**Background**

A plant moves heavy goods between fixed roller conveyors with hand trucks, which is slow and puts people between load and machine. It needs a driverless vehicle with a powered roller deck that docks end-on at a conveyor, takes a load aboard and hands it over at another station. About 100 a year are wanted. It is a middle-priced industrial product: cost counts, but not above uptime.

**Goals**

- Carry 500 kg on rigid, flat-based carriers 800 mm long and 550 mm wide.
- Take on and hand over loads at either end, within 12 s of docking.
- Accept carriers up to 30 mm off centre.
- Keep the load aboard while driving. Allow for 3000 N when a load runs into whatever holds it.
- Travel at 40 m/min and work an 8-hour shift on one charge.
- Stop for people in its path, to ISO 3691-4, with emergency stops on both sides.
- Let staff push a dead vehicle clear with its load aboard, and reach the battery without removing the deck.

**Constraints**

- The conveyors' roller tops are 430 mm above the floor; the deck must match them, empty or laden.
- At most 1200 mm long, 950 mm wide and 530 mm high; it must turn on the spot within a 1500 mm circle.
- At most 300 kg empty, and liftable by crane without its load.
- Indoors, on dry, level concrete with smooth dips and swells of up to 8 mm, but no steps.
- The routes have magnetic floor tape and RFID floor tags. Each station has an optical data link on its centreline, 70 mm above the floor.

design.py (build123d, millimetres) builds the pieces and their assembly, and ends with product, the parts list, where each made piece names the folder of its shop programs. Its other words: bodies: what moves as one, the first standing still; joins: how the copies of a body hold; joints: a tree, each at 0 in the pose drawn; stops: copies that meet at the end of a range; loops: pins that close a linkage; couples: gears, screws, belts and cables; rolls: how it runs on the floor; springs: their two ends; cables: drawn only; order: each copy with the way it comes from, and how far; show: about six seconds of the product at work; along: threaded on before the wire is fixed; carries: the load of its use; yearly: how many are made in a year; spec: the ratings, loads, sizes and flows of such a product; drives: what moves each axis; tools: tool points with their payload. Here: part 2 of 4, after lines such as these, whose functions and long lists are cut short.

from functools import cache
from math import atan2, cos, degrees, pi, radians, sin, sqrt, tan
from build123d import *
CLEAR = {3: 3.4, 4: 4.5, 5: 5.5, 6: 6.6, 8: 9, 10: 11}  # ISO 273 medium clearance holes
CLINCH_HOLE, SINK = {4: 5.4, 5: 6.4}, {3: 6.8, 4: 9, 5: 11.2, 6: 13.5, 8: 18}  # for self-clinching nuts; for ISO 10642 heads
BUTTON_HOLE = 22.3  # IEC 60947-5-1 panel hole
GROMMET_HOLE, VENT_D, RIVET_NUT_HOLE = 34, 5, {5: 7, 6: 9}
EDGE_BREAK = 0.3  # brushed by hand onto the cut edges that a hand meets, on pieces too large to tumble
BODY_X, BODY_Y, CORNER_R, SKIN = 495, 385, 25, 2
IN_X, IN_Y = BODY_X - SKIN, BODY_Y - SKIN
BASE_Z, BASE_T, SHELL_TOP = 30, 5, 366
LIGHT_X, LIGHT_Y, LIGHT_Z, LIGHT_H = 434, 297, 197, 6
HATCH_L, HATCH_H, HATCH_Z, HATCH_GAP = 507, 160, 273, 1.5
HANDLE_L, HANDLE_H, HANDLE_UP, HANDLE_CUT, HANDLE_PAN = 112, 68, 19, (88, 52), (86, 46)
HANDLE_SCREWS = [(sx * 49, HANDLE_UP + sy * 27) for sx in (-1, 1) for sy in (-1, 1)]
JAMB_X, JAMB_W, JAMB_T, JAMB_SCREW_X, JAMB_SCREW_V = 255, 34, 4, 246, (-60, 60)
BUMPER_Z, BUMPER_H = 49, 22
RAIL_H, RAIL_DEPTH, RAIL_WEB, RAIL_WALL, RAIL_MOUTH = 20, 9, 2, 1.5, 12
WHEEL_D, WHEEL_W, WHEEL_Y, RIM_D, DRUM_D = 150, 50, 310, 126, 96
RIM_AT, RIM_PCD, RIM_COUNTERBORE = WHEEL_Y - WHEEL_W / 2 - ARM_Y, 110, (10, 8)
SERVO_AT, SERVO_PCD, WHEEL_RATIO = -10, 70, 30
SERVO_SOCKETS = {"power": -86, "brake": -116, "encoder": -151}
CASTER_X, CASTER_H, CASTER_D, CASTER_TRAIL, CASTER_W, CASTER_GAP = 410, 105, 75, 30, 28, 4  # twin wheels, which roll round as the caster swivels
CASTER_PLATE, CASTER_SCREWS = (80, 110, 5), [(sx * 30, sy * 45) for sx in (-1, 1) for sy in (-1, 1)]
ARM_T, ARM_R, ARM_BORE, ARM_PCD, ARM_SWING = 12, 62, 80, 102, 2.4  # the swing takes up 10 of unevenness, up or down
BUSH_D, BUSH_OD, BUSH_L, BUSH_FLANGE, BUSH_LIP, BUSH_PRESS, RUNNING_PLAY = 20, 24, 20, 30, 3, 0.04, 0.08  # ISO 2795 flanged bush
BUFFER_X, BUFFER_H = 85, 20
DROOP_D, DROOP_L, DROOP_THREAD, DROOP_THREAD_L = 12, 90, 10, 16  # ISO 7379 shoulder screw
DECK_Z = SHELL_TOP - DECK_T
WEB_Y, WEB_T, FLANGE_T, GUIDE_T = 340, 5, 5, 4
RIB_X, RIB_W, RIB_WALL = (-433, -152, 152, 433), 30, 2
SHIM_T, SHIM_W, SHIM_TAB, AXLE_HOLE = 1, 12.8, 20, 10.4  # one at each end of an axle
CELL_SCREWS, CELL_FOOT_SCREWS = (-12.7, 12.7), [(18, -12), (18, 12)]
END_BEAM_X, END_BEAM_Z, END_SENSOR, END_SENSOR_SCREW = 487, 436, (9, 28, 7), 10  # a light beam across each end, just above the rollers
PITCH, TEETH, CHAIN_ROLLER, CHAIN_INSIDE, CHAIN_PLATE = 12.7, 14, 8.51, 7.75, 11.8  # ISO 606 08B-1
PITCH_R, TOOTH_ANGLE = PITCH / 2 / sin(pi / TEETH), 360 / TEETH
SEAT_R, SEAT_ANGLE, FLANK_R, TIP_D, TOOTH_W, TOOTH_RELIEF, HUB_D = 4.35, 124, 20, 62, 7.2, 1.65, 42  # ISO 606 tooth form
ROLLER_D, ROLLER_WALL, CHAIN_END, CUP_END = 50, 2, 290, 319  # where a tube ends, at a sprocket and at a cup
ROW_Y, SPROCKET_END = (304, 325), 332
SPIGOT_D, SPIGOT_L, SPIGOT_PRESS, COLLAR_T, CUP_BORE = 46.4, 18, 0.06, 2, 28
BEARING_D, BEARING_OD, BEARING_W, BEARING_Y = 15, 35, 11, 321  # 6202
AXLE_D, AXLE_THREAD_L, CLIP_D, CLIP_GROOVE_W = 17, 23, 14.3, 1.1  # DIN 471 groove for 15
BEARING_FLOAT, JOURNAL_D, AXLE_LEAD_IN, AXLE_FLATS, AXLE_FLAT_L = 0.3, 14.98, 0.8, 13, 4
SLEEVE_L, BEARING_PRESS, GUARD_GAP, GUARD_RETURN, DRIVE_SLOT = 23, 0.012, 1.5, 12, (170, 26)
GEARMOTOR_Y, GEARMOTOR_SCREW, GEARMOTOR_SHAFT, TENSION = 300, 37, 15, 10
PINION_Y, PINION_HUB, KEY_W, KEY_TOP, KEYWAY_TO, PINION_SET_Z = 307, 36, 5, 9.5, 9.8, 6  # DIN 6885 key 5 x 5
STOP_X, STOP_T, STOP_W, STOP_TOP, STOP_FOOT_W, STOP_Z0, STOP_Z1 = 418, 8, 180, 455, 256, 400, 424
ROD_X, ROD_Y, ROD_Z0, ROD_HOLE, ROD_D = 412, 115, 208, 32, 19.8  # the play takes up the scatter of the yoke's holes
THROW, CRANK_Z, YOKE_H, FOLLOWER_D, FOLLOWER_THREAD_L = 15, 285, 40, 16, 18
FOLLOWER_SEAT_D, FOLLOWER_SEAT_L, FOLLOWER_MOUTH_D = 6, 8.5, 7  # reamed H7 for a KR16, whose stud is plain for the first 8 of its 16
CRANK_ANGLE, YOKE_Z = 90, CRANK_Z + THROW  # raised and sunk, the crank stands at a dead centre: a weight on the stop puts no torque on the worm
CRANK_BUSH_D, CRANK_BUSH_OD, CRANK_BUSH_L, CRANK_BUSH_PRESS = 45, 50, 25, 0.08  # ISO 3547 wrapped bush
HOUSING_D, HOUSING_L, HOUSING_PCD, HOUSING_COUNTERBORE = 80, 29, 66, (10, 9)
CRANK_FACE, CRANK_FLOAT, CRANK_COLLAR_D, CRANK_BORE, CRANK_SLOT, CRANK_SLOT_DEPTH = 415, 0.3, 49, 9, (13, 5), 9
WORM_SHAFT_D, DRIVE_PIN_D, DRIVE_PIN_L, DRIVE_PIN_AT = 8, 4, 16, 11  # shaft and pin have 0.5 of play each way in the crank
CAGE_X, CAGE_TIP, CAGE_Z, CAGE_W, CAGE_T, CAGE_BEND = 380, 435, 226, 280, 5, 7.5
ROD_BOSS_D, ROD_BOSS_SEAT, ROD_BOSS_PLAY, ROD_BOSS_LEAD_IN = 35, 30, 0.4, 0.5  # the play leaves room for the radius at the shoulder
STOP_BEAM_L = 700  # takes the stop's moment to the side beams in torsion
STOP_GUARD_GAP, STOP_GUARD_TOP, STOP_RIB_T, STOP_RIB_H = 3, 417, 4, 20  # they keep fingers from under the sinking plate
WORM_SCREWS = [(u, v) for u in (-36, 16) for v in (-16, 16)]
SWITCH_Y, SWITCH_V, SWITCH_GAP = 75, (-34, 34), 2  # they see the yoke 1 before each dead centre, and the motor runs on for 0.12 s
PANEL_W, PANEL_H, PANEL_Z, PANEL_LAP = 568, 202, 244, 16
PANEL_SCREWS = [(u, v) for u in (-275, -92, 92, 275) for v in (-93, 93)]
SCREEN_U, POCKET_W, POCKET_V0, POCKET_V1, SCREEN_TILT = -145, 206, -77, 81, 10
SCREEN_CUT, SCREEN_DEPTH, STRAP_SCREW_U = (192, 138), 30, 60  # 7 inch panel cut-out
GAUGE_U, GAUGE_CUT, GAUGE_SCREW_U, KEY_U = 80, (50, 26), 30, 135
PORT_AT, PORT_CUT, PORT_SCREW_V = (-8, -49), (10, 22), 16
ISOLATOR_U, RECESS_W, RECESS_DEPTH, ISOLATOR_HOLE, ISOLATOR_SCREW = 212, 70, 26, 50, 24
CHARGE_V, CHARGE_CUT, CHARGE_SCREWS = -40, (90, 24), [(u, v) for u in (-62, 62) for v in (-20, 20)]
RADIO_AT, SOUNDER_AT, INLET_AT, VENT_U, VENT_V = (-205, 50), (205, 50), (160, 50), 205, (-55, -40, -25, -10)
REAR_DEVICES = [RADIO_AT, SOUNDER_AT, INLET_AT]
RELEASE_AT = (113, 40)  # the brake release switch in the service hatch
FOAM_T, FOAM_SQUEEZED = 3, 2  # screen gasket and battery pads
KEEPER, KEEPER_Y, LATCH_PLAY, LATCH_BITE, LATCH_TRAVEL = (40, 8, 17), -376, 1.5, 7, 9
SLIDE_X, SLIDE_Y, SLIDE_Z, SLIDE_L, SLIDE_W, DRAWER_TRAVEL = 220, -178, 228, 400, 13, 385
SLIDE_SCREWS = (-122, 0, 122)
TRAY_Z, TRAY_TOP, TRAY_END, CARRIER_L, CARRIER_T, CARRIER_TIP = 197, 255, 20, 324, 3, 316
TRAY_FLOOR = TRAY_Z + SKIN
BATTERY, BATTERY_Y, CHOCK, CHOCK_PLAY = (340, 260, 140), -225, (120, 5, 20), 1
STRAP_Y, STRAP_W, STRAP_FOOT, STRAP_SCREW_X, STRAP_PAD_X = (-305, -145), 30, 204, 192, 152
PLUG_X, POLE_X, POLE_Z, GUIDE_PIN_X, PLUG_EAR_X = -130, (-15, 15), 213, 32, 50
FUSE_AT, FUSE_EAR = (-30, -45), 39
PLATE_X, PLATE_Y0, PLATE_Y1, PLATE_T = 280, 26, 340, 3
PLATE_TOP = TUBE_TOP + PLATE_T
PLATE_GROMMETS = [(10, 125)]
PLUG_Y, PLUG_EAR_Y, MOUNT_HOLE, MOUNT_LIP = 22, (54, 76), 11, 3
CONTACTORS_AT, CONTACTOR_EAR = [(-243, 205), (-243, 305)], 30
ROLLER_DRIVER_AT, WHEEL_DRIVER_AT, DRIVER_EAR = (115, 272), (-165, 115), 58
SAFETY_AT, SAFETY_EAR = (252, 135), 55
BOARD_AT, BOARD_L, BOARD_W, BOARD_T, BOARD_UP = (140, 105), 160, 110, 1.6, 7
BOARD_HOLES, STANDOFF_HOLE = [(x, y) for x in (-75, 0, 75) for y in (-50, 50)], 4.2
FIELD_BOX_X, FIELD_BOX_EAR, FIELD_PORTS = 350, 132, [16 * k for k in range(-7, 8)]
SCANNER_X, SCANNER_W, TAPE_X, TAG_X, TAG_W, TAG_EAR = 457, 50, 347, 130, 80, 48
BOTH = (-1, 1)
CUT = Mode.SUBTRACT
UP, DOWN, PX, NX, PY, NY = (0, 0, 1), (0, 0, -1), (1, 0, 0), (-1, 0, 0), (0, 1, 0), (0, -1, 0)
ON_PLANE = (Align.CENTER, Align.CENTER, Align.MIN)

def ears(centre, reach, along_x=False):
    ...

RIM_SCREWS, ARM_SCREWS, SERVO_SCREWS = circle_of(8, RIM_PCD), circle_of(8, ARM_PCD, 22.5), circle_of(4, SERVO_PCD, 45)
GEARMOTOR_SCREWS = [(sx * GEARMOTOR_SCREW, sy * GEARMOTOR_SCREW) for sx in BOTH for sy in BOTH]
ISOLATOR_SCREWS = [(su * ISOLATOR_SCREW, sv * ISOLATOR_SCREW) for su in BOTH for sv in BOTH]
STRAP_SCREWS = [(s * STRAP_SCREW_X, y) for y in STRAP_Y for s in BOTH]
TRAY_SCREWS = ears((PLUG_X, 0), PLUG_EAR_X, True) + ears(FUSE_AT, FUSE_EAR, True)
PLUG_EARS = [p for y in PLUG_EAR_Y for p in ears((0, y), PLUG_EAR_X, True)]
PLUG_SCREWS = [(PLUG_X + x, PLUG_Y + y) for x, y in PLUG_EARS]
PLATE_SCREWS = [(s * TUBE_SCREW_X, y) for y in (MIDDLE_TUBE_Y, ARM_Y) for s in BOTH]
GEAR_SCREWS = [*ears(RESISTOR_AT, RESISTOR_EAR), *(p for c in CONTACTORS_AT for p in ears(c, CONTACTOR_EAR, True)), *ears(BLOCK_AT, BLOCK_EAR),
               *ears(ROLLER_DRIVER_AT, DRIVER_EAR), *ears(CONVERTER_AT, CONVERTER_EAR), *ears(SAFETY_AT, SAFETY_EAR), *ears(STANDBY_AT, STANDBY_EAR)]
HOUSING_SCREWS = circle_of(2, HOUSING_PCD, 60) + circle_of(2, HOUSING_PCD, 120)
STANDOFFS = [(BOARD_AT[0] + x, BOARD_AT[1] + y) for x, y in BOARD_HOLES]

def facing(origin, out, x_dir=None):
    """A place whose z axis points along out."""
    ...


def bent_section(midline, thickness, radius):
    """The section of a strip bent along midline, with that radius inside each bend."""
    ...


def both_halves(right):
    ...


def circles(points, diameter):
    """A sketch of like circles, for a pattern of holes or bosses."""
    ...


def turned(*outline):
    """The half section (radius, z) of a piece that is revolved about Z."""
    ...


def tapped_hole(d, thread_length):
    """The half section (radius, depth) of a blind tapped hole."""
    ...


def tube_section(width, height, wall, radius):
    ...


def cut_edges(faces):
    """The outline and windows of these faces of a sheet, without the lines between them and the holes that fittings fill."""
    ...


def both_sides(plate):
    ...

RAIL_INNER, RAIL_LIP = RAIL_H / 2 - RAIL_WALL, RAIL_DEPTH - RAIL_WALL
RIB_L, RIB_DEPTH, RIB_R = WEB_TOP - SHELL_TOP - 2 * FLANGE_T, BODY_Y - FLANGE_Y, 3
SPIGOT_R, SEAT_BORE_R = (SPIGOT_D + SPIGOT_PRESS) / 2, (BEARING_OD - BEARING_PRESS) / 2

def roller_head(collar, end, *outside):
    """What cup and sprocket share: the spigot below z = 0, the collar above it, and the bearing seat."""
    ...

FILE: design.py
CUP_L = SPROCKET_END - CUP_END


def make_bearing_cup():
    """The bearing lies in the collar, clear of the spigot, so that the tube's grip doesn't close its seat."""
    with BuildPart() as cup:
        revolve(roller_head(CUP_L, CUP_L), Axis.Z)
    return cup.part


AXLE_END, AXLE_SHOULDER, CLIP_Y = WEB_Y - SHIM_T, BEARING_Y - BEARING_FLOAT, BEARING_Y + BEARING_W + BEARING_FLOAT
AXLE_PROFILE = [(JOURNAL_D / 2 - AXLE_LEAD_IN, AXLE_END), (JOURNAL_D / 2, AXLE_END - AXLE_LEAD_IN), (JOURNAL_D / 2, CLIP_Y + CLIP_GROOVE_W), (CLIP_D / 2, CLIP_Y + CLIP_GROOVE_W),
                (CLIP_D / 2, CLIP_Y), (JOURNAL_D / 2, CLIP_Y), (JOURNAL_D / 2, AXLE_SHOULDER), (AXLE_D / 2, AXLE_SHOULDER)]


def make_roller_axle():
    """It is 2 shorter than the welded beams are apart, and so drops in freely. Shimmed and screwed tight, it ties them together."""
    with BuildPart() as axle:
        revolve(turned((0, -AXLE_END), *[(r, -z) for r, z in AXLE_PROFILE], *reversed(AXLE_PROFILE), (0, AXLE_END)), Axis.Z)
        with GridLocations(AXLE_FLATS + AXLE_D, 0, 2, 1):
            with Locations((0, 0, AXLE_END), (0, 0, -AXLE_END)):
                Box(AXLE_D, AXLE_D, 2 * AXLE_FLAT_L, mode=CUT)
        for s in BOTH:  # M10
            revolve(turned(*[(r, s * (AXLE_END - z)) for r, z in tapped_hole(10, AXLE_THREAD_L)]), Axis.Z, mode=CUT)
    return axle.part


# ---------------------------------------------------------------- load stops

STOP_SCREW_Z = (STOP_Z0 + STOP_Z1) / 2


def make_stop_plate():
    """The origin is midway between its two screws; y is up."""
    bottom, shoulder, top = STOP_Z0 - STOP_SCREW_Z, STOP_Z1 - STOP_SCREW_Z, STOP_TOP - STOP_SCREW_Z
    right = [(STOP_FOOT_W / 2, bottom), (STOP_FOOT_W / 2, shoulder), (STOP_W / 2, shoulder), (STOP_W / 2, top)]
    with BuildPart() as plate:
        with BuildSketch() as outline:
            Polygon(*right, *[(-x, y) for x, y in reversed(right)], align=None)
            fillet(outline.vertices().filter_by_position(Axis.Y, 0, top), 6)
        extrude(amount=STOP_T)
        with Locations(*[(s * ROD_Y, 0, STOP_T) for s in BOTH]):
            CounterSinkHole(CLEAR[8] / 2, SINK[8] / 2, counter_sink_angle=90)
    return plate.part


YOKE_SLOT = (2 * THROW + 4, FOLLOWER_D + 0.1)


def make_stop_yoke():
    with BuildPart() as yoke:
        with BuildSketch():
            RectangleRounded(STOP_FOOT_W, YOKE_H, 3)
            SlotCenterToCenter(*YOKE_SLOT, mode=CUT)
        extrude(amount=STOP_T)
        with Locations(*[(s * ROD_Y, 0, STOP_T) for s in BOTH]):
            CounterSinkHole(CLEAR[6] / 2, SINK[6] / 2, counter_sink_angle=90)
    return yoke.part


ROD_L, ROD_FLAT = STOP_Z1 - ROD_Z0, STOP_X - ROD_X
ROD_SEATS = [(YOKE_Z - ROD_Z0, YOKE_H + 0.3), (STOP_SCREW_Z - ROD_Z0, STOP_Z1 - STOP_Z0)]  # middle and length of the two flats


def make_stop_rod():
    with BuildPart() as rod:
        Cylinder(ROD_D / 2, ROD_L, align=ON_PLANE)
        chamfer(rod.edges().filter_by(GeomType.CIRCLE), 1)
        with BuildSketch(Plane.YZ.offset(ROD_FLAT)):
            for middle, length in ROD_SEATS:
                with Locations((0, middle)):
                    Rectangle(BUSH_D, length)
        extrude(amount=ROD_D / 2, mode=CUT)
        for (middle, _), d in zip(ROD_SEATS, (6, 8)):  # the yoke's stays small, as the rod is bent there between its bushes
            extrude(Plane.YZ * circles([(0, middle)], d), BUSH_D, both=True, mode=CUT)
    return rod.part


CRANK_X = CAGE_X + CAGE_T + CRANK_FLOAT
CRANK_D, CRANK_L, CRANK_COLLAR_T = CRANK_BUSH_D - RUNNING_PLAY, CRANK_FACE - CRANK_X, HOUSING_L - CRANK_BUSH_L - 2 * CRANK_FLOAT


def make_stop_crank():
    """A drum that runs in a bush of its own, which bears all that stands on the stop. The motor's cross pin lies loose in its slot, and gives torque only."""
    bore, r, collar = CRANK_BORE / 2, CRANK_D / 2, CRANK_COLLAR_D / 2
    with BuildPart() as crank:
        revolve(turned((bore, 0.5), (bore + 0.5, 0), (collar, 0), (collar, CRANK_COLLAR_T), (r, CRANK_COLLAR_T), (r, CRANK_L - 0.5), (r - 0.5, CRANK_L), (bore, CRANK_L)), Axis.Z)
        with BuildSketch():
            SlotCenterToCenter(*CRANK_SLOT)
        extrude(amount=CRANK_SLOT_DEPTH, mode=CUT)
        revolve(turned(*[(THROW + x, CRANK_L - z) for x, z in tapped_hole(6, FOLLOWER_THREAD_L)]), Axis((THROW, 0, 0), UP), mode=CUT)
        with Locations((THROW, 0, CRANK_L)):  # the follower's plain seat; the thread begins below it
            CounterSinkHole(FOLLOWER_SEAT_D / 2, FOLLOWER_MOUTH_D / 2, FOLLOWER_SEAT_L, 90)
    return crank.part


def make_crank_housing():
    """Screwed to the cage. The crank's collar is caught between its bush and the cage."""
    with BuildPart() as housing:
        with BuildSketch():
            Circle(HOUSING_D / 2)
            Circle(CRANK_BUSH_OD / 2, mode=CUT)
        extrude(amount=HOUSING_L)
        chamfer(housing.faces().sort_by(Axis.Z)[-1].edges(), 0.5)
        with Locations(Plane.XY.offset(HOUSING_L)):
            with Locations(*HOUSING_SCREWS):
                CounterBoreHole(CLEAR[5] / 2, HOUSING_COUNTERBORE[0] / 2, HOUSING_COUNTERBORE[1])
    return housing.part


def make_stop_cage():
    """Carries the bosses of the rods' bushes, the crank's housing and the gearmotor. The origin is on the crank's axis, in the motor's face."""
    half, reach = CAGE_T / 2, CAGE_TIP - CAGE_X
    bottom, top = CAGE_Z - CRANK_Z + half, DECK_Z - CRANK_Z - half
    with BuildPart() as cage:
        extrude(Plane.XZ * bent_section([(reach, top), (half, top), (half, bottom), (reach, bottom)], CAGE_T, CAGE_BEND), CAGE_W / 2, both=True)
        extrude(circles(ears((ROD_X - CAGE_X, 0), ROD_Y), ROD_BOSS_SEAT), top + half, both=True, mode=CUT)
        with BuildSketch(Plane.YZ):
            Circle(14.2 / 2)
            with Locations(*HOUSING_SCREWS):
                Circle(5 / 2)
            with Locations(*[(SWITCH_Y, v) for v in SWITCH_V]):
                Circle(12.2 / 2)
        extrude(amount=CAGE_T, mode=CUT)
        with Locations(Plane.YZ.offset(CAGE_T)):
            with Locations(*WORM_SCREWS):
                CounterSinkHole(CLEAR[4] / 2, SINK[4] / 2, CAGE_T, 90)
    return cage.part


ROD_BOSS_PILOT = ROD_BOSS_SEAT - ROD_BOSS_PLAY


def make_rod_boss():
    """Backs a rod's bush over its whole length. It hangs under a flange of the cage, centred by its pilot; the origin is where the bush's flange seats."""
    with BuildPart() as boss:
        with BuildSketch():
            Circle(ROD_BOSS_PILOT / 2)
        extrude(amount=-CAGE_T)
        with BuildSketch(Plane.XY.offset(-CAGE_T)):
            Circle(ROD_BOSS_D / 2)
        extrude(amount=CAGE_T - BUSH_L)
        Hole(BUSH_OD / 2)
        chamfer(boss.faces().sort_by(Axis.Z)[-1].edges(), ROD_BOSS_LEAD_IN)
    return boss.part


def make_stop_beam():
    with BuildPart() as beam:
        extrude(tube_section(RIB_W, RIB_DEPTH, RIB_WALL, RIB_R), STOP_BEAM_L / 2, both=True)
    return beam.part


STOP_RIB_X, STOP_RIB_L = STOP_X + STOP_T + STOP_GUARD_GAP, 2 * (ROD_Y + ROD_HOLE / 2 + SKIN)


def make_stop_guard():
    """A wall along the load's side of the stop and round its rods, higher than the plate's lower edge ever rises. The origin is on the deck's middle."""
    face, clear = STOP_X - STOP_GUARD_GAP - SKIN / 2, ROD_HOLE / 2 + SKIN / 2
    midline = both_halves([(ROD_Y - clear, -face), (ROD_Y - clear, clear - ROD_X), (ROD_Y + clear, clear - ROD_X), (ROD_Y + clear, -STOP_RIB_X)])
    with BuildPart() as guard:
        extrude(bent_section(midline, SKIN, SKIN), STOP_GUARD_TOP - SHELL_TOP)
    return guard.part


def make_stop_rib():
    """Shuts the way to the stop's lower edge from under the end roller."""
    with BuildPart() as rib:
        Box(STOP_RIB_T, STOP_RIB_L, STOP_RIB_H, align=ON_PLANE)
    return rib.part


# ---------------------------------------------------------------- panels and drawer

def panel_outline():
    with BuildSketch() as outline:
        RectangleRounded(PANEL_W, PANEL_H, 8)
        with Locations(*PANEL_SCREWS):
            Circle(CLEAR[4] / 2, mode=CUT)
    return outline.sketch


def make_control_panel(brushed=True):
    with BuildPart() as panel:
        extrude(panel_outline(), SKIN)
        with BuildSketch():
            with Locations((SCREEN_U, (POCKET_V0 + POCKET_V1) / 2)):
                Rectangle(POCKET_W, POCKET_V1 - POCKET_V0)
            with Locations((ISOLATOR_U, 0)):
                Rectangle(RECESS_W, RECESS_W)
            with Locations((KEY_U, 0)):
                Circle(BUTTON_HOLE / 2)
            with Locations((GAUGE_U, 0)):
                RectangleRounded(*GAUGE_CUT, 1)
            with Locations(PORT_AT):
                RectangleRounded(*PORT_CUT, 1)
            with Locations(*ears((GAUGE_U, 0), GAUGE_SCREW_U, True), *ears(PORT_AT, PORT_SCREW_V)):
                Circle(CLEAR[3] / 2)
        extrude(amount=SKIN, mode=CUT)
        if brushed:
            chamfer(cut_edges(both_sides(panel)), EDGE_BREAK)
    return panel.part


TILT = radians(SCREEN_TILT)
SCREEN_UP = (POCKET_V1 - POCKET_V0) / 2
SCREEN_PLANE = Plane(origin=(0, POCKET_V0 + SCREEN_UP * cos(TILT), -SCREEN_UP * sin(TILT)), x_dir=PX, z_dir=(0, sin(TILT), cos(TILT)))


def make_screen_pocket():
    half = SKIN / 2
    foot, roof = (POCKET_V0 - half * sin(TILT), -half * cos(TILT)), POCKET_V1 + half
    with BuildPart() as pocket:
        extrude(Plane.YZ * bent_section([foot, (roof, foot[1] - (roof - foot[0]) * tan(TILT)), (roof, 0)], SKIN, SKIN), POCKET_W / 2, both=True)
        with BuildSketch(SCREEN_PLANE):
            Rectangle(*SCREEN_CUT)
        extrude(amount=-SKIN, mode=CUT)
    return pocket.part


def make_screen_cheek():
    v0, v1 = POCKET_V0 - SKIN, POCKET_V1 + SKIN
    with BuildPart() as cheek:
        with BuildSketch():
            Polygon((v0, 0), (v0, -5), (v1, -5 - (v1 - v0) * tan(TILT)), (v1, 0), align=None)
        extrude(amount=SKIN / 2, both=True)
    return cheek.part


def make_screen_clamp():
    leg, back = SCREEN_CUT[0] / 2 + 3, FOAM_SQUEEZED - SCREEN_DEPTH - SKIN / 2
    with BuildPart() as clamp:
        extrude(Plane.XZ * bent_section([(-leg, -SKIN), (-leg, back), (leg, back), (leg, -SKIN)], SKIN, SKIN), STRAP_W / 2, both=True)
        extrude(circles(ears((0, 0), STRAP_SCREW_U, True), CLEAR[4]), back - SKIN, mode=CUT)
    return clamp.part


def make_isolator_pocket():
    leg, back = (RECESS_W + SKIN) / 2, -RECESS_DEPTH - SKIN / 2
    with BuildPart() as pocket:
        extrude(Plane.YZ * bent_section([(-leg, 0), (-leg, back), (leg, back), (leg, 0)], SKIN, SKIN), RECESS_W / 2, both=True)
        with BuildSketch():
            Circle(ISOLATOR_HOLE / 2)
            with Locations(*ISOLATOR_SCREWS):
                Circle(CLINCH_HOLE[4] / 2)
        extrude(amount=back - SKIN, mode=CUT)
    return pocket.part


def make_isolator_cheek():
    with BuildPart() as cheek:
        with BuildSketch() as outline:
            Rectangle(RECESS_W + 2 * SKIN, RECESS_DEPTH + SKIN, align=(Align.CENTER, Align.MAX))
            fillet(outline.vertices().group_by(Axis.Y)[0], 2 * SKIN)
        extrude(amount=SKIN / 2, both=True)
    return cheek.part


def make_rear_panel(brushed=True):
    with BuildPart() as panel:
        extrude(panel_outline(), SKIN)
        with BuildSketch():
            with Locations(*REAR_DEVICES):
                Circle(BUTTON_HOLE / 2)
            with Locations((0, CHARGE_V)):
                RectangleRounded(*CHARGE_CUT, 3)
            with Locations(*[(u, CHARGE_V + v) for u, v in CHARGE_SCREWS]):
                Circle(CLEAR[4] / 2)
            with Locations(*[(s * VENT_U, v) for s in BOTH for v in VENT_V]):
                SlotOverall(90, 5)
        extrude(amount=SKIN, mode=CUT)
        if brushed:
            chamfer(cut_edges(both_sides(panel)), EDGE_BREAK)
    return panel.part


def hatch_outline():
    with BuildSketch() as outline:
        RectangleRounded(HATCH_L, HATCH_H, 2)
        with Locations((0, HANDLE_UP)):
            RectangleRounded(*HANDLE_CUT, 6, mode=CUT)
        with Locations(*HANDLE_SCREWS):
            Circle(CLINCH_HOLE[4] / 2, mode=CUT)
    return outline.sketch


def make_battery_hatch(brushed=True):
    with BuildPart() as hatch:
        extrude(hatch_outline(), -SKIN)
        if brushed:
            chamfer(cut_edges(both_sides(hatch)), EDGE_BREAK)
    return hatch.part


HATCH_SCREWS = [(s * JAMB_SCREW_X, v) for s in BOTH for v in JAMB_SCREW_V]


def make_service_hatch(brushed=True):
    with BuildPart() as hatch:
        extrude(hatch_outline(), -SKIN)
        extrude(circles(HATCH_SCREWS, CLEAR[4]), -SKIN, mode=CUT)
        extrude(circles([RELEASE_AT], BUTTON_HOLE), -SKIN, mode=CUT)
        if brushed:
            chamfer(cut_edges(both_sides(hatch)), EDGE_BREAK)
    return hatch.part


def make_battery_tray():
    """The origin is under the floor, at the plug."""
    wall, half = SLIDE_X - SKIN / 2, SKIN / 2
    with BuildPart() as tray:
        section = bent_section([(-wall, TRAY_TOP - TRAY_Z), (-wall, half), (wall, half), (wall, TRAY_TOP - TRAY_Z)], SKIN, SKIN)
        extrude(Plane.XZ.offset(-TRAY_END) * section, TRAY_END + IN_Y, dir=NY)
        extrude(circles(STRAP_SCREWS, CLINCH_HOLE[5]), SKIN, mode=CUT)
        extrude(circles(TRAY_SCREWS, CLINCH_HOLE[4]), SKIN, mode=CUT)
        extrude(Plane.YZ * circles([(SLIDE_Y + y, SLIDE_Z - TRAY_Z) for y in SLIDE_SCREWS], CLEAR[4]), SLIDE_X, both=True, mode=CUT)
    return tray.part


def make_battery_chock():
    with BuildPart() as chock:
        Box(*CHOCK, align=ON_PLANE)
    return chock.part


def make_battery_strap():
    half = SKIN / 2
    leg, top = BATTERY[0] / 2 + 0.5 + half, BATTERY[2] + FOAM_SQUEEZED + half
    right = [(leg, top), (leg, half), (STRAP_FOOT, half)]
    with BuildPart() as strap:
        extrude(Plane.XZ * bent_section(both_halves(right), SKIN, SKIN), STRAP_W / 2, both=True)
        extrude(circles(ears((0, 0), STRAP_SCREW_X, True), CLEAR[5]), SKIN, mode=CUT)
    return strap.part


def make_electrical_plate():
    with BuildPart() as plate:
        with BuildSketch():
            with Locations((0, (PLATE_Y0 + PLATE_Y1) / 2)):
                RectangleRounded(2 * PLATE_X, PLATE_Y1 - PLATE_Y0, 6)
            for points, diameter in ((PLATE_SCREWS, CLEAR[5]), (GEAR_SCREWS + PLUG_SCREWS, CLINCH_HOLE[4]), (STANDOFFS, STANDOFF_HOLE), (PLATE_GROMMETS, GROMMET_HOLE)):
                with Locations(*points):
                    Circle(diameter / 2, mode=CUT)
        extrude(amount=PLATE_T)
    return plate.part


def make_main_board():
    with BuildPart() as board:
        with BuildSketch():
            Rectangle(BOARD_L, BOARD_W)
            with Locations(*BOARD_HOLES):
                Circle(3.2 / 2, mode=CUT)
        extrude(amount=BOARD_T)
    return board.part


# ---------------------------------------------------------------- bought parts, by their outer sizes

def slab(length, width, z0, z1, at=(0, 0), radius=0, mode=Mode.ADD):
    """Adds or cuts an upright block in the part that is being built."""
    with BuildSketch(Plane.XY.offset(z0)) as section:
        with Locations(at):
            RectangleRounded(length, width, radius) if radius else Rectangle(length, width)
    extrude(section.sketch, z1 - z0, mode=mode)


def pegs(diameter, z0, z1, points=((0, 0),), plane=Plane.XY, mode=Mode.ADD):
    """Adds or cuts round bosses in the part that is being built."""
    extrude(plane.offset(z0) * circles(points, diameter), z1 - z0, mode=mode)


def hexagon(across_flats, z0, z1, mode=Mode.ADD):
    with BuildSketch(Plane.XY.offset(z0)) as section:
        RegularPolygon(across_flats / 2, 6, major_radius=False)
    extrude(section.sketch, z1 - z0, mode=mode)


def revolved(*outline):
    with BuildPart() as part:
        revolve(turned(*outline), Axis.Z)
    return part.part


def ring(bore, outside, height):
    return revolved((bore / 2, 0), (outside / 2, 0), (outside / 2, height), (bore / 2, height))


@cache
def make_screw(kind, d, length):
    """ISO 4762 cap, ISO 7380 button or ISO 10642 countersunk screw."""
    r, key = d / 2, {3: 2, 4: 2.5, 5: 3, 6: 4, 8: 5, 10: 6, 12: 8}[d]
    if kind == "cap":
        rim = {3: 5.5, 4: 7, 5: 8.5, 6: 10, 8: 13, 10: 16, 12: 18}[d] / 2
        head, key = [(r, 0), (rim, 0), (rim, 0.9 * d), (rim - 0.1 * d, d), (0, d)], {3: 2.5, 4: 3, 5: 4, 6: 5, 8: 6, 10: 8, 12: 10}[d]
    elif kind == "button":
        rim = {3: 5.7, 4: 7.6, 5: 9.5, 6: 10.5, 8: 14}[d] / 2
        head = [(r, 0), (rim, 0), (rim, 0.08 * d), (0.85 * rim, 0.26 * d), (0.45 * rim, 0.55 * d), (0, 0.55 * d)]
    else:
        head = [(r, -0.62 * d), (1.12 * d, 0), (0, 0)]
    with BuildPart() as screw:
        revolve(turned((0, -length), (r - 0.4, -length), (r, 0.4 - length), *head), Axis.Z)
        hexagon(key, head[-1][1] - 0.4 * d, head[-1][1], CUT)
    return screw.part


@cache
def make_nut(d, across_flats, height):
    with BuildPart() as nut:
        hexagon(across_flats, 0, height)
        pegs(d, 0, height, mode=CUT)
    return nut.part


@cache
def make_lock_nut():
    with BuildPart() as nut:
        hexagon(18, 0, 10.8)
        pegs(16, 10.8, 14.4)
        pegs(12, 0, 14.4, mode=CUT)
    return nut.part


@cache
def make_clinch_nut(d):
    shank, body = CLINCH_HOLE[d] / 2, {4: 7.9, 5: 8.7}[d] / 2
    return revolved((d / 2, -0.9), (shank, -0.9), (shank, 0), (body, 0), (body, 2), (d / 2, 2))


@cache
def make_hexagon_bolt(d, length, across_flats, head):
    with BuildPart() as bolt:
        hexagon(across_flats, 0, head)
        pegs(d, -length, 0)
    return bolt.part


@cache
def make_set_screw(d, length):
    with BuildPart() as screw:
        revolve(turned((0, -length), (d / 2 - 0.5, -length), (d / 2, 0.5 - length), (d / 2, 0), (0, 0)), Axis.Z)
        hexagon(d / 2, -d / 2, 0, CUT)
    return screw.part


def make_tapping_screw():
    return revolved((0, -9.5), (0.3, -9.5), (1.45, -7.2), (1.45, 0), (2.75, 0), (2.75, 1.4), (1.8, 2.4), (0, 2.4))


def make_buffer():
    return revolved((0, -18), (3, -18), (3, 0), (10, 0), (10, BUFFER_H - 1), (9, BUFFER_H), (0, BUFFER_H))


def make_droop_screw():
    with BuildPart() as screw:
        pegs(1.5 * DROOP_D, 0, 9)
        pegs(DROOP_D, -DROOP_L, 0)
        pegs(DROOP_THREAD, -DROOP_L - DROOP_THREAD_L, -DROOP_L)
        hexagon(6, 4, 9, CUT)
    return screw.part


@cache
def make_bush():
    seat = (BUSH_OD + BUSH_PRESS) / 2
    return revolved((BUSH_D / 2, -BUSH_L), (seat - 0.5, -BUSH_L), (seat, 1 - BUSH_L), (seat, 0), (BUSH_FLANGE / 2, 0), (BUSH_FLANGE / 2, BUSH_LIP), (BUSH_D / 2, BUSH_LIP))


@cache
def make_grommet(grip, hole=GROMMET_HOLE):
    r = hole / 2
    return revolved((r - 1.8, -grip - 2), (r - 0.5, -grip - 2), (r + 0.6, -grip), (r, -grip), (r, 0), (r + 3, 0), (r + 3, 2), (r - 1.8, 2))


def make_circlip():
    with BuildPart() as clip:
        pegs(19.5, 0, 1)
        pegs(CLIP_D, 0, 1, mode=CUT)
        slab(3, 10, 0, 1, (0, 9), mode=CUT)
    return clip.part

def tooth_gap():
    """The ISO 606 gap on +y: the roller's seat, and a flank that runs on from each end of it."""
    seat, flanks = Vector(0, PITCH_R), []
    for s in BOTH:
        out = Vector(0, -1).rotate(Axis.Z, s * SEAT_ANGLE / 2)
        centre = seat + out * (SEAT_R + FLANK_R)
        flanks.append([centre - (out * FLANK_R).rotate(Axis.Z, -s * a) for a in (0, 10, 20)])
    with BuildSketch() as gap:
        with BuildLine():
            ThreePointArc(flanks[0][0], seat - Vector(0, SEAT_R), flanks[1][0])
            for flank in flanks:
                ThreePointArc(*flank)
            Line(flanks[0][2], flanks[1][2])
        make_face()
    return gap.sketch


@cache
def tooth_row():
    """One row of teeth on z = 0, relieved on both sides toward their tips."""
    gap, relief_r = tooth_gap(), TIP_D / 2 - sqrt(PITCH**2 - (PITCH - TOOTH_RELIEF)**2)
    with BuildPart() as teeth:
        revolve(turned((PINION_HUB / 2 - 1, 0), (relief_r, 0), (TIP_D / 2, TOOTH_RELIEF), (TIP_D / 2, TOOTH_W - TOOTH_RELIEF), (relief_r, TOOTH_W), (PINION_HUB / 2 - 1, TOOTH_W)), Axis.Z)
        with BuildSketch():
            with PolarLocations(0, TEETH):
                add(gap)
        extrude(amount=TOOTH_W, mode=CUT)
    return teeth.part


ROW_Z, SPROCKET_L = [y - CHAIN_END - TOOTH_W / 2 for y in ROW_Y], SPROCKET_END - CHAIN_END


def roller_sprocket(collar, rows):
    teeth = tooth_row()
    with BuildPart() as sprocket:
        revolve(roller_head(collar, SPROCKET_L, (HUB_D / 2, collar), (HUB_D / 2, SPROCKET_L)), Axis.Z)
        with Locations(*[(0, 0, z) for z in rows]):
            add(teeth)
        pegs(2 * SEAT_BORE_R, SPROCKET_L - BEARING_W, SPROCKET_L, mode=CUT)
    return sprocket.part


def make_double_sprocket():
    return roller_sprocket(COLLAR_T, ROW_Z)


def make_single_sprocket():
    """Has the outer row only, so that no tooth stands in the guides' lead-ins."""
    return roller_sprocket(SLEEVE_L, ROW_Z[1:])


PINION_L = ROW_Y[1] + TOOTH_W / 2 - PINION_Y


def make_drive_sprocket():
    teeth = tooth_row()
    with BuildPart() as sprocket:
        Cylinder(PINION_HUB / 2, PINION_L, align=ON_PLANE)
        with Locations((0, 0, PINION_L - TOOTH_W)):
            add(teeth)
        with BuildSketch():
            Circle(GEARMOTOR_SHAFT / 2)
            Rectangle(KEYWAY_TO, KEY_W, align=(Align.MIN, Align.CENTER))
        extrude(amount=PINION_L, mode=CUT)
        extrude(Plane.YZ * circles([(0, PINION_SET_Z)], 5), PINION_HUB / 2, mode=CUT)
    return sprocket.part


def chain(wheels):
    """A closed roller chain round like sprockets, which are listed clockwise and stand with a seat on top."""
    centres = [Vector(*w) for w in wheels]
    runs = [b - a for a, b in zip(centres, centres[1:] + centres[:1])]
    leaves = [round(-degrees(atan2(run.Y, run.X)) / TOOTH_ANGLE) for run in runs]
    seat = lambda k: Vector(0, PITCH_R).rotate(Axis.Z, -k * TOOTH_ANGLE)
    pins = []
    for k, (centre, run) in enumerate(zip(centres, runs)):
        pins += [centre + seat(leaves[k - 1] + n) for n in range((leaves[k] - leaves[k - 1]) % TEETH)]
        pins += [centre + seat(leaves[k]) + run.normalized() * PITCH * n for n in range(round(run.length / PITCH))]
    links = [Location((a + b) / 2, degrees(atan2((b - a).Y, (b - a).X))) for a, b in zip(pins, pins[1:] + pins[:1])]
    with BuildPart() as loop:
        for layer in (0, 1):
            with BuildSketch(*[Plane.XY.offset(s * (CHAIN_INSIDE / 2 + 0.75 + 1.5 * layer)) for s in BOTH]):
                with Locations(*links[layer::2]):
                    SlotCenterToCenter(PITCH, CHAIN_PLATE - layer)
            extrude(amount=0.75, both=True)
        pegs(CHAIN_ROLLER, -CHAIN_INSIDE / 2, CHAIN_INSIDE / 2, pins)
        pegs(4.45, -8.3, 8.3, pins)
    return loop.part


CASTER_UNDER, CASTER_INSIDE = CASTER_H - CASTER_PLATE[2], 2 * CASTER_W + CASTER_GAP + 1


def make_caster_plate():
    with BuildPart() as plate:
        slab(*CASTER_PLATE[:2], CASTER_UNDER, CASTER_H, radius=8)
        pegs(CLEAR[8], CASTER_UNDER, CASTER_H, CASTER_SCREWS, mode=CUT)
        revolve(turned((0, 82), (12, 82), (12, 85.9), (8, 85.9), (8, 93), (38, 93), (38, CASTER_UNDER), (0, CASTER_UNDER)), Axis.Z)
    return plate.part


def make_caster_fork():
    axle, half = (CASTER_TRAIL, CASTER_D / 2), CASTER_INSIDE / 2
    with BuildPart() as fork:
        with BuildSketch(Plane.XZ):
            Polygon((-15, 86), (axle[0] - 10, axle[1] - 7), (axle[0] + 12, axle[1]), (15, 86), align=None)
            with Locations(axle):
                Circle(12.3)
        extrude(amount=half + 4.5, both=True)
        slab(120, CASTER_INSIDE, 0, 86, mode=CUT)
        pegs(78, 86, 92.95)
        pegs(16.1, 86, 93, mode=CUT)
        pegs(12, -half - 7, half + 7, [axle], Plane.XZ)
        pegs(18, 0.3 - CASTER_GAP / 2, CASTER_GAP / 2 - 0.3, [axle], Plane.XZ)
    return fork.part


def make_caster_wheel():
    with BuildPart() as wheel:
        Cylinder(CASTER_D / 2, CASTER_W)
        fillet(wheel.edges().filter_by(GeomType.CIRCLE), 4)
        Hole(12.1 / 2)
    return wheel.part


BAND_OD, BAND_PRESS = RIM_D + 4, 0.09


def make_tyre():
    with BuildPart() as tyre:
        add(ring(BAND_OD, WHEEL_D, WHEEL_W))
        fillet(tyre.edges().filter_by(GeomType.CIRCLE).group_by(SortBy.RADIUS)[-1], 4)
    return tyre.part


def make_reducer_carrier():
    """The fixed part, with the two main bearings as ribs. z = 0 is the middle of the swing arm."""
    face, pilot = ARM_T / 2, ARM_BORE / 2 - 0.02
    with BuildPart() as carrier:
        revolve(turned((17, SERVO_AT + 3.5), (25, SERVO_AT + 3.5), (25, SERVO_AT), (pilot - 1, SERVO_AT), (pilot, SERVO_AT + 1), (pilot, face), (60, face), (60, 19), (34, 19), (34, 32),
                       (41, 32), (41, 42), (34, 42), (34, 60), (41, 60), (41, 70), (17, 70), (17, 30.05), (21.05, 30.05), (21.05, 22.95), (17, 22.95)), Axis.Z)
        pegs(8, face, 19, ARM_SCREWS, mode=CUT)
        pegs(5, SERVO_AT, SERVO_AT + 12, SERVO_SCREWS, mode=CUT)
    return carrier.part


def make_reducer_drum():
    barrel, end = DRUM_D / 2 - 0.03, RIM_AT + WHEEL_W + 2
    with BuildPart() as drum:
        revolve(turned((34.3, 20), (60, 20), (60, RIM_AT), (barrel, RIM_AT), (barrel, end - 1), (barrel - 1, end), (0, end), (0, 70.05), (41.05, 70.05), (41.05, 59.95),
                       (34.3, 59.95), (34.3, 42.05), (41.05, 42.05), (41.05, 31.95), (34.3, 31.95)), Axis.Z)
        pegs(5, 20, RIM_AT, RIM_SCREWS, mode=CUT)
    return drum.part


def make_reducer_sun():
    with BuildPart() as sun:
        revolve(turned((7, -5), (16.95, -5), (16.95, 23), (21, 23), (21, 30), (16.95, 30), (16.95, 69.5), (0, 69.5), (0, 21), (7, 21)), Axis.Z)
        slab(9.3, KEY_W, -5, 21, (4.65, 0), mode=CUT)
    return sun.part


def servo_section(z0, z1, socket):
    """A length of the 60 mm servo's case, notched for its flange screws, with a socket on top."""
    slab(60, 60, z0, z1)
    for x, y in SERVO_SCREWS:
        slab(14, 14, z0, z1, (x * 1.03, y * 1.03), mode=CUT)
    pegs(18, -40, -29, [(0, SERVO_SOCKETS[socket])], Plane.XZ)


def make_servo_stator():
    with BuildPart() as stator:
        servo_section(-100, -8, "power")
        slab(60, 60, -8, 0, radius=6)
        pegs(49.98, 0, 3)
        pegs(CLEAR[5], -8, 0, SERVO_SCREWS, mode=CUT)
        pegs(36, -88, -16, mode=CUT)
        pegs(14.1, -100, 3, mode=CUT)
    return stator.part


def make_servo_brake():
    with BuildPart() as brake:
        servo_section(-138, -100, "brake")
        pegs(14.1, -138, -100, mode=CUT)
    return brake.part


def make_servo_encoder():
    with BuildPart() as encoder:
        servo_section(-165, -138, "encoder")
        pegs(8.1, -159, -138, mode=CUT)
    return encoder.part


def make_servo_rotor():
    with BuildPart() as rotor:
        revolve(turned((0, -158), (4, -158), (4, -137), (7, -137), (7, -87.9), (17.5, -87.9), (17.5, -16.1), (7, -16.1), (7, 29.5), (6.5, 30), (0, 30)), Axis.Z)
        slab(9, KEY_W, 7, 27, (4.5, 0))
    return rotor.part


GEARMOTOR_SOCKETS = {"power": (-45, 0, -110), "encoder": (-45, 0, -140), "brake": (-45, 0, -180)}


def make_gearmotor_case():
    with BuildPart() as case:
        slab(90, 90, -65, 0, radius=6)
        slab(90, 90, -75, -65, radius=10)
        pegs(80, -155, -75)
        pegs(70, -200, -155)
        pegs(40, 0, 3)
        pegs(18, -45, -30, [(y, z) for _, y, z in GEARMOTOR_SOCKETS.values()], Plane.YZ)
        pegs(8, -16, 0, GEARMOTOR_SCREWS, mode=CUT)
        pegs(GEARMOTOR_SHAFT + 0.1, -40, 3, mode=CUT)
        pegs(30.1, -30.1, -9.9, mode=CUT)
    return case.part


def make_gearmotor_shaft():
    r = GEARMOTOR_SHAFT / 2 - 0.01
    with BuildPart() as shaft:
        revolve(turned((0, -39), (r, -39), (r, -30), (15, -30), (15, -10), (r, -10), (r, 31.5), (r - 0.5, 32), (0, 32)), Axis.Z)
        slab(KEY_TOP, KEY_W - 0.03, 8, 30, (KEY_TOP / 2, 0))  # key, h9
    return shaft.part


def make_worm_case():
    with BuildPart() as case:
        slab(68, 46, -36, 0, (-10, 0), 4)
        pegs(35, -109, -44, [(0, -18)], Plane.YZ)
        pegs(12, -115, -109, [(0, -18)], Plane.YZ)
        pegs(14, 0, 2)
        pegs(4, -9, 0, WORM_SCREWS, mode=CUT)
        pegs(WORM_SHAFT_D + 0.1, -32, 2, mode=CUT)
        pegs(26.2, -22.1, -11.9, mode=CUT)
    return case.part


def make_worm_shaft():
    r = WORM_SHAFT_D / 2
    with BuildPart() as shaft:
        revolve(turned((0, -31), (r, -31), (r, -22), (13, -22), (13, -12), (r, -12), (r, 25.5), (r - 0.5, 26), (0, 26)), Axis.Z)
        pegs(DRIVE_PIN_D - 0.02, -r, r, [(0, DRIVE_PIN_AT)], Plane.YZ, CUT)
    return shaft.part


def make_drive_pin():
    r = DRIVE_PIN_D / 2
    return revolved((0, 0), (r - 0.4, 0), (r, 0.4), (r, DRIVE_PIN_L - 0.4), (r - 0.4, DRIVE_PIN_L), (0, DRIVE_PIN_L))


def make_cam_follower():
    with BuildPart() as follower:
        revolve(turned((0, -16), (3, -16), (3, 0), (6, 0), (6, 1), (FOLLOWER_D / 2, 1), (FOLLOWER_D / 2, 12), (0, 12)), Axis.Z)
        hexagon(4, 9, 12, CUT)
    return follower.part


SWITCH_L = 60


def make_limit_switch():
    """The sensing face is at z = 0."""
    return revolved((0, -SWITCH_L), (4, -SWITCH_L), (4, -52), (6, -52), (6, 0), (0, 0))


def make_photocell():
    """Its side lies on z = 0, and it looks along +y."""
    with BuildPart() as cell:
        slab(32, 20, 0, 11, (0, 2), 1.5)
        pegs(3.2, 0, 11, [(x, 0) for x in CELL_SCREWS], mode=CUT)
        pegs(7, -12, -11, [(-5, 5.5), (5, 5.5)], Plane.XZ, CUT)
        pegs(7, 16, 22, [(5, 5.5)], Plane.YZ)
    return cell.part


def make_end_sensor():
    """Flat type: its back lies on z = 0, and it looks along +z."""
    width, length, depth = END_SENSOR
    with BuildPart() as sensor:
        slab(width, length, 0, depth, radius=1)
        pegs(3.2, 0, depth, ears((0, 0), END_SENSOR_SCREW), mode=CUT)
        pegs(6, depth - 0.5, depth, mode=CUT)
    return sensor.part


def safety_edge(length, depth):
    """Rubber sensing strip along X. Its foot is pushed into the rail from the front, and its neck grips the rail's lips."""
    neck = RAIL_MOUTH / 2 + 0.3
    foot = [(neck - 1, 5), (neck + 1, RAIL_LIP), (neck, RAIL_LIP), (neck, RAIL_DEPTH), (BUMPER_H / 2, RAIL_DEPTH), (BUMPER_H / 2, depth)]
    with BuildPart() as edge:
        with BuildSketch(Plane.YZ) as section:
            Polygon(*foot, *[(-a, b) for a, b in reversed(foot)], align=None)
            fillet(section.vertices().group_by(Axis.Y)[-1], 8)
        extrude(amount=length / 2, both=True)
    return edge.part


LIGHT_LEAD = (LIGHT_X - BODY_X + CORNER_R + 6, 14, 0)


def make_light_strip():
    """Light guide round a corner, whose centre of curvature is the origin."""
    x0, y0 = LIGHT_X - BODY_X + CORNER_R, LIGHT_Y - BODY_Y + CORNER_R
    with BuildPart() as strip:
        for thickness, outside, height, beyond in ((SKIN, CORNER_R, LIGHT_H - 0.4, -2.5), (4, CORNER_R - SKIN, 14, 5)):
            middle = outside - thickness / 2
            extrude(bent_section([(middle, y0 - beyond), (middle, middle), (x0 - beyond, middle)], thickness, outside - thickness), height / 2, both=True)
        pegs(7, -20, -LIGHT_LEAD[1], [(LIGHT_LEAD[0], 0)], Plane.XZ)
    return strip.part


PILOT_L = 36


def pilot_device(*head):
    """A 22 mm panel device: its threaded barrel below z = 0, and a head of that outline."""
    return revolved((0, -PILOT_L), (8, -PILOT_L), (8, -26), (11, -26), (11, 0), *head)


def make_estop():
    return pilot_device((15, 0), (15, 8), (11, 8), (11, 13), (20, 15), (20, 22), (17, 25), (9, 27), (0, 27.5))


def make_start_button():
    return pilot_device((14.5, 0), (14.5, 4), (13, 6), (11.5, 6), (11.5, 5), (11, 5), (11, 7.5), (0, 8))


def make_key_switch():
    with BuildPart() as switch:
        add(pilot_device((14, 0), (14, 3), (12.5, 5), (0, 5)))
        slab(2, 10, 1, 5, mode=CUT)
    return switch.part


def make_brake_release():
    with BuildPart() as switch:
        add(pilot_device((14.5, 0), (14.5, 4), (13, 6), (0, 6)))
        slab(7, 26, 6, 18, radius=2)
    return switch.part


def make_sounder():
    return pilot_device((14.5, 0), (14.5, 12), (13, 14), (3, 14), (3, 10), (0, 10))


def make_charge_inlet():
    """Drawn with its cap on."""
    return pilot_device((15, 0), (15, 3), (13, 3), (13, 14), (11, 16), (0, 16))


def make_radio():
    return pilot_device((26, 0), (26, 10), (23, 16), (15, 20), (0, 21))


SCREEN_BEZEL = (200, 146)


def make_screen_gasket():
    with BuildPart() as gasket:
        slab(*SCREEN_BEZEL, 0, FOAM_T, radius=4)
        slab(*SCREEN_CUT, 0, FOAM_T, mode=CUT)
    return gasket.part


def make_screen():
    with BuildPart() as screen:
        slab(*SCREEN_BEZEL, 0, 5, radius=4)
        slab(154, 86, 4, 5, mode=CUT)
        slab(SCREEN_CUT[0] - 2, SCREEN_CUT[1] - 2, -SCREEN_DEPTH, 0, radius=3)
        pegs(4, -SCREEN_DEPTH, 9 - SCREEN_DEPTH, ears((0, 0), STRAP_SCREW_U, True), mode=CUT)
        slab(24, 12, -SCREEN_DEPTH - 5, -SCREEN_DEPTH, (-60, -45))
    return screen.part


def pane(length, width, z0, z1):
    with BuildPart() as glass:
        slab(length, width, z0, z1)
    return glass.part


def make_gauge():
    with BuildPart() as gauge:
        slab(68, 36, 0, 6, radius=2)
        slab(40, 12, 5, 6, mode=CUT)
        slab(43, 15, 4.2, 5, mode=CUT)
        slab(GAUGE_CUT[0] - 1, GAUGE_CUT[1] - 1, -28, 0, radius=1)
        pegs(10, -33, -28)
        pegs(3, 0, 5, ears((0, 0), GAUGE_SCREW_U, True), mode=CUT)
    return gauge.part


def make_service_port():
    with BuildPart() as port:
        slab(14, 42, 0, 6, radius=3)
        slab(PORT_CUT[0] - 1, PORT_CUT[1] - 1, -22, 0, radius=1)
        slab(3.3, 9, -1, 6, radius=1.5, mode=CUT)  # USB C
        pegs(3, 0, 5, ears((0, 0), PORT_SCREW_V), mode=CUT)
    return port.part


ISOLATOR_L = 52


def make_isolator():
    with BuildPart() as body:
        slab(62, 62, 0, 5, radius=5)
        pegs(ISOLATOR_HOLE - 2, 8 - ISOLATOR_L, 0)
        pegs(14, -ISOLATOR_L, 8 - ISOLATOR_L, [(0, -13), (0, 13)])
        pegs(CLEAR[4], 0, 5, ISOLATOR_SCREWS, mode=CUT)
        pegs(8.1, -20, 5, mode=CUT)
        pegs(16.1, -20.1, -11.9, mode=CUT)
    return body.part


def make_isolator_handle():
    with BuildPart() as handle:
        revolve(turned((0, -20), (8, -20), (8, -12), (4, -12), (4, 5.1), (11, 5.1), (11, 12), (0, 12)), Axis.Z)
        slab(16, 64, 9, 28, radius=5)
    return handle.part


def make_charge_block():
    with BuildPart() as block:
        slab(140, 56, 0, 12, radius=5)
        pegs(4, 0, 9, CHARGE_SCREWS, mode=CUT)
        for s in BOTH:
            slab(48, 40, 9, 12, (s * 30, 0), mode=CUT)
        pegs(14, 0, 9, ears((0, 0), 30, True), mode=CUT)
    return block.part


def make_charge_pad():
    with BuildPart() as pad:
        slab(48, 40, 9, 13)
        pegs(14, -14, 9)
        pegs(19, -4, 0)
    return pad.part


def make_handle():
    """Recessed pull with a folded-down bail."""
    with BuildPart() as handle:
        slab(HANDLE_L, HANDLE_H, 0, 1.5, radius=4)
        slab(*HANDLE_PAN, -13, 0, radius=6)
        slab(HANDLE_PAN[0] - 3, HANDLE_PAN[1] - 3, -11.5, 1.5, radius=4.5, mode=CUT)
        slab(68, 32, -11.5, -3, (0, 1), 7)
        slab(54, 30, -11.5, -3, (0, 7), 2, CUT)
        pegs(7, -42, 42, [(13, -7)], Plane.YZ)
        pegs(CLEAR[4], 0, 1.5, [(u, v - HANDLE_UP) for u, v in HANDLE_SCREWS], mode=CUT)
    return handle.part


BOLT_W, BOLT_T, BOLT_LUG_V = 16, 7, 22
BOLT_FACE, BOLT_TIP = -(BODY_Y + KEEPER_Y + KEEPER[1] / 2 + LATCH_PLAY), DECK_Z - KEEPER[2] + LATCH_BITE - HATCH_Z - HANDLE_UP


def make_latch():
    """The same pull with a sprung bolt behind it."""
    with BuildPart() as latch:
        add(make_handle())
        slab(28, 52, -25, -13, (0, 22))
        slab(BOLT_W + 0.2, 52, BOLT_FACE - BOLT_T - 0.1, BOLT_FACE + 0.1, (0, 24), mode=CUT)
        slab(4.2, 4 + LATCH_TRAVEL, -25, BOLT_FACE, (0, BOLT_LUG_V - LATCH_TRAVEL / 2), mode=CUT)
    return latch.part


def make_latch_bolt():
    back = BOLT_FACE - BOLT_T
    with BuildPart() as bolt:
        with BuildSketch(Plane.YZ):  # the bevel lets the drawer be pushed shut
            Polygon((8, back), (BOLT_TIP - LATCH_BITE - 1, back), (BOLT_TIP, BOLT_FACE - 0.5), (BOLT_TIP, BOLT_FACE), (8, BOLT_FACE), align=None)
        extrude(amount=BOLT_W / 2, both=True)
        slab(4, 4, back - 2.5, back, (0, BOLT_LUG_V))
    return bolt.part


SLIDE_STOPS, SLIDE_STOP_Y, SLIDE_INNER = (-8, 8), SLIDE_L / 2 - 5, 7.4


def make_slide_outer():
    """Runs along Y; x = 0 is the drawer's wall."""
    with BuildPart() as outer:
        slab(SLIDE_W - 2, SLIDE_L, -22.5, 22.5, (SLIDE_W / 2 + 1, 0))
        slab(SLIDE_INNER - 3.8, SLIDE_L, -17.1, 17.1, (SLIDE_INNER / 2 + 2, 0), mode=CUT)
        slab(6, SLIDE_L, -13.1, 13.1, (3, 0), mode=CUT)
        for z in SLIDE_STOPS:
            slab(6, DRAWER_TRAVEL + 10, z - 2.1, z + 2.1, (SLIDE_INNER, SLIDE_STOP_Y - DRAWER_TRAVEL / 2), mode=CUT)
        pegs(4, SLIDE_INNER, SLIDE_W, [(y, 0) for y in SLIDE_SCREWS], Plane.YZ, CUT)
    return outer.part


def make_slide_inner():
    with BuildPart() as inner:
        slab(6, SLIDE_L, -13, 13, (3, 0))
        slab(SLIDE_INNER - 4, SLIDE_L, -17, 17, (SLIDE_INNER / 2 + 2, 0))
        for z in SLIDE_STOPS:
            slab(5, 10, z - 2, z + 2, (SLIDE_INNER, SLIDE_STOP_Y))
        pegs(4, 0, 8, [(y, 0) for y in SLIDE_SCREWS], Plane.YZ, CUT)
    return inner.part


BATTERY_POLES, BATTERY_POLE_Z, SIGNAL_Z = (FUSE_AT[0] + 20, PLUG_X + POLE_X[0]), 95, 221  # plus and minus


def make_battery():
    length, width, height = BATTERY
    with BuildPart() as pack:
        Box(length, width, height, align=ON_PLANE)
        fillet(pack.edges().filter_by(Axis.Y).group_by(Axis.Z)[-1], 4)
        pegs(16, -width / 2 - 6, -width / 2, [(x, BATTERY_POLE_Z) for x in BATTERY_POLES], Plane.XZ)
        pegs(12, -width / 2 - 6, -width / 2, [(PLUG_X, SIGNAL_Z - TRAY_FLOOR)], Plane.XZ)
    return pack.part


FOOT_T = 4


def footed(length, width, height, holes, sockets, socket_d=12):
    """An electrical unit on a screw-down foot, with its sockets on top."""
    with BuildPart() as unit:
        slab(length, width, 0, height, radius=2)
        slab(max(2 * abs(holes[0][0]) + 12, length - 8), max(2 * abs(holes[0][1]) + 12, width - 8), 0, FOOT_T, radius=2)
        pegs(CLEAR[4], 0, FOOT_T, holes, mode=CUT)
        pegs(socket_d, height, height + SOCKET_H, sockets)
    return unit.part


SOCKET_H = 6
FUSE_H, FUSE_SOCKETS = 28, [(0, -20), (0, 20)]
CONTACTOR_H, COIL_SOCKET, STUDS, STUD_FOOT, STUD_H = 56, (14, 0), [(0, -16), (0, 16)], 3, 12
FUSED_STUDS, LUG_T, STUD_FUSE_END = (0, 1, 3), 1, (-39, 0, 3.5)
BLOCK_HIGH, BLOCK_SOCKETS = 36, [(x, y) for x in (-11, 11) for y in range(-60, 61, 24)]
DRIVER_H, DRIVER_SOCKETS = 36, {"power": (0, 55), "brake": (0, 25), "encoder": (0, -10), "safety": (0, -29), "supply": (-30, -50), "bus in": (0, -50), "bus out": (30, -50)}
DRIVER_L, DRIVER_END_SOCKETS = 136, {"release": (-25, 18), "resistor": (25, 18)}
CONVERTER_H, CONVERTER_SOCKETS = 30, [(0, 40), (-12, -40), (12, -40), (0, 16), (-12, -16)]
SAFETY_H, SAFETY_SOCKETS = 100, {name: (x, y) for x, line in {
    -11: {"left drive": -36, "right drive": -12, "board": 12, "contactor": 36},
    11: {"rear box": -36, "front box": -12, "roller drive": 12, "supply": 36}}.items() for name, y in line.items()}
SAFETY_L, SAFETY_END_SOCKETS = 94, {"release": (-11, 75), "inlet": (11, 75)}
RESISTOR_H, RESISTOR_SOCKETS = 16, [(0, -14), (0, 14)]
STANDBY_H, STANDBY_SOCKETS = 34, [(0, -25), (0, 30)]
FIELD_BOX_H, TAG_H = 28, 30


def make_contactor():
    with BuildPart() as contactor:
        add(footed(46, 50, CONTACTOR_H, ears((0, 0), CONTACTOR_EAR, True), [COIL_SOCKET]))
        pegs(14, CONTACTOR_H, CONTACTOR_H + STUD_FOOT, STUDS)
        pegs(8, CONTACTOR_H, CONTACTOR_H + STUD_H, STUDS)
    return contactor.part


def make_stud_fuse():
    """A fuse holder on a ring lug, whose middle is the origin: no thin wire lies before the fuse."""
    end, _, height = STUD_FUSE_END
    with BuildPart() as holder:
        pegs(14, 0, LUG_T)
        slab(12, 4, 0, LUG_T, (-6, 0))
        pegs(10, end, -10, [(0, height)], Plane.YZ)
        pegs(8.4, 0, LUG_T, mode=CUT)
    return holder.part


def make_safety_controller():
    with BuildPart() as controller:
        add(footed(45, SAFETY_L, SAFETY_H, ears((0, 0), SAFETY_EAR), list(SAFETY_SOCKETS.values())))
        pegs(12, -SAFETY_L / 2 - SOCKET_H, -SAFETY_L / 2, list(SAFETY_END_SOCKETS.values()), Plane.XZ)
    return controller.part


def make_driver():
    with BuildPart() as driver:
        add(footed(100, DRIVER_L, DRIVER_H, ears((0, 0), DRIVER_EAR, True), list(DRIVER_SOCKETS.values()), 16))
        pegs(12, DRIVER_L / 2, DRIVER_L / 2 + SOCKET_H, list(DRIVER_END_SOCKETS.values()), Plane.XZ)
        for x in (-42, -34, -26, -18, 18, 26, 34, 42):  # cooling fins
            slab(4, 96, DRIVER_H - 12, DRIVER_H, (x, 20), mode=CUT)
    return driver.part


def make_field_box():
    with BuildPart() as box:
        slab(30, 2 * FIELD_BOX_EAR - 18, 0, FIELD_BOX_H, radius=3)
        slab(24, 2 * FIELD_BOX_EAR + 16, 0, 5, radius=4)
        pegs(CLEAR[4], 0, 5, ears((0, 0), FIELD_BOX_EAR), mode=CUT)
        pegs(10, FIELD_BOX_H, FIELD_BOX_H + SOCKET_H, [(0, y) for y in FIELD_PORTS])
        pegs(14, -21, -15, [(y, 16) for y in (-20, 20)], Plane.YZ)
    return box.part


def make_tag_reader():
    with BuildPart() as reader:
        add(footed(TAG_W, TAG_W, TAG_H, ears((0, 0), TAG_EAR, True), [(0, 0)]))
        slab(TAG_W, TAG_W, -BASE_T - 3, 0, radius=4)
    return reader.part


SOCKET_HIGH, PLUG_HIGH, PLUG_L, POLE_D, GUIDE_PIN_D, PILOT_PIN_D = 30, 34, 84, 10, 8, 2
PILOT_PINS = [(x, SIGNAL_Z) for x in (-4, 4)] + [(x, 2 * POLE_Z - SIGNAL_Z) for x in (-4, 4)]


def make_battery_socket():
    """The live half, on the drawer: its contacts lie deep in bores that no finger enters, and two funnels take the guide pins."""
    z = POLE_Z - TRAY_FLOOR
    with BuildPart() as socket:
        slab(PLUG_L, 2 * TRAY_END, 0, SOCKET_HIGH, radius=2)
        slab(2 * PLUG_EAR_X + 12, 14, 0, FOOT_T, radius=2)
        pegs(CLEAR[4], 0, FOOT_T, ears((0, 0), PLUG_EAR_X, True), mode=CUT)
        pegs(14, SOCKET_HIGH, SOCKET_HIGH + SOCKET_H, [(x, 0) for x in POLE_X])
        for diameter, depth, mouth, places in ((POLE_D, 24, 12, POLE_X), (GUIDE_PIN_D + 0.2, 34, 13, (-GUIDE_PIN_X, GUIDE_PIN_X))):
            with Locations(*[facing((x, TRAY_END, z), PY) for x in places]):
                CounterSinkHole(diameter / 2, mouth / 2, depth, 60)
        pegs(PILOT_PIN_D, -TRAY_END, 12 - TRAY_END, [(x, up - TRAY_FLOOR) for x, up in PILOT_PINS], Plane.XZ, CUT)
    return socket.part


PLUG_Z = PLATE_TOP + MOUNT_LIP


def make_battery_plug():
    """The origin is under the mating face. The tapered guide pins enter first, then the poles, and last the pilot and data pins."""
    z = POLE_Z - PLUG_Z
    with BuildPart() as plug:
        slab(PLUG_L, 84, 0, PLUG_HIGH, (0, 42), 2)
        slab(2 * PLUG_EAR_X + 16, PLUG_EAR_Y[1] - PLUG_EAR_Y[0] + 16, 0, FOOT_T, (0, sum(PLUG_EAR_Y) / 2), 2)
        pegs(MOUNT_HOLE, 0, FOOT_T, PLUG_EARS, mode=CUT)
        pegs(14, PLUG_HIGH, PLUG_HIGH + SOCKET_H, [(x, 40) for x in POLE_X] + [(0, 15)])
        for diameter, length, taper, tip, places in ((POLE_D, 22, 2, 8, POLE_X), (GUIDE_PIN_D, 32, 8, 3, (-GUIDE_PIN_X, GUIDE_PIN_X))):
            pegs(diameter, 0, length - taper, [(x, z) for x in places], Plane.XZ)
            with Locations(*[facing((x, taper - length, z), NY) for x in places]):
                Cone(diameter / 2, tip / 2, taper, align=ON_PLANE)
        pegs(PILOT_PIN_D, 0, 10, [(x, up - PLUG_Z) for x, up in PILOT_PINS], Plane.XZ)
    return plug.part
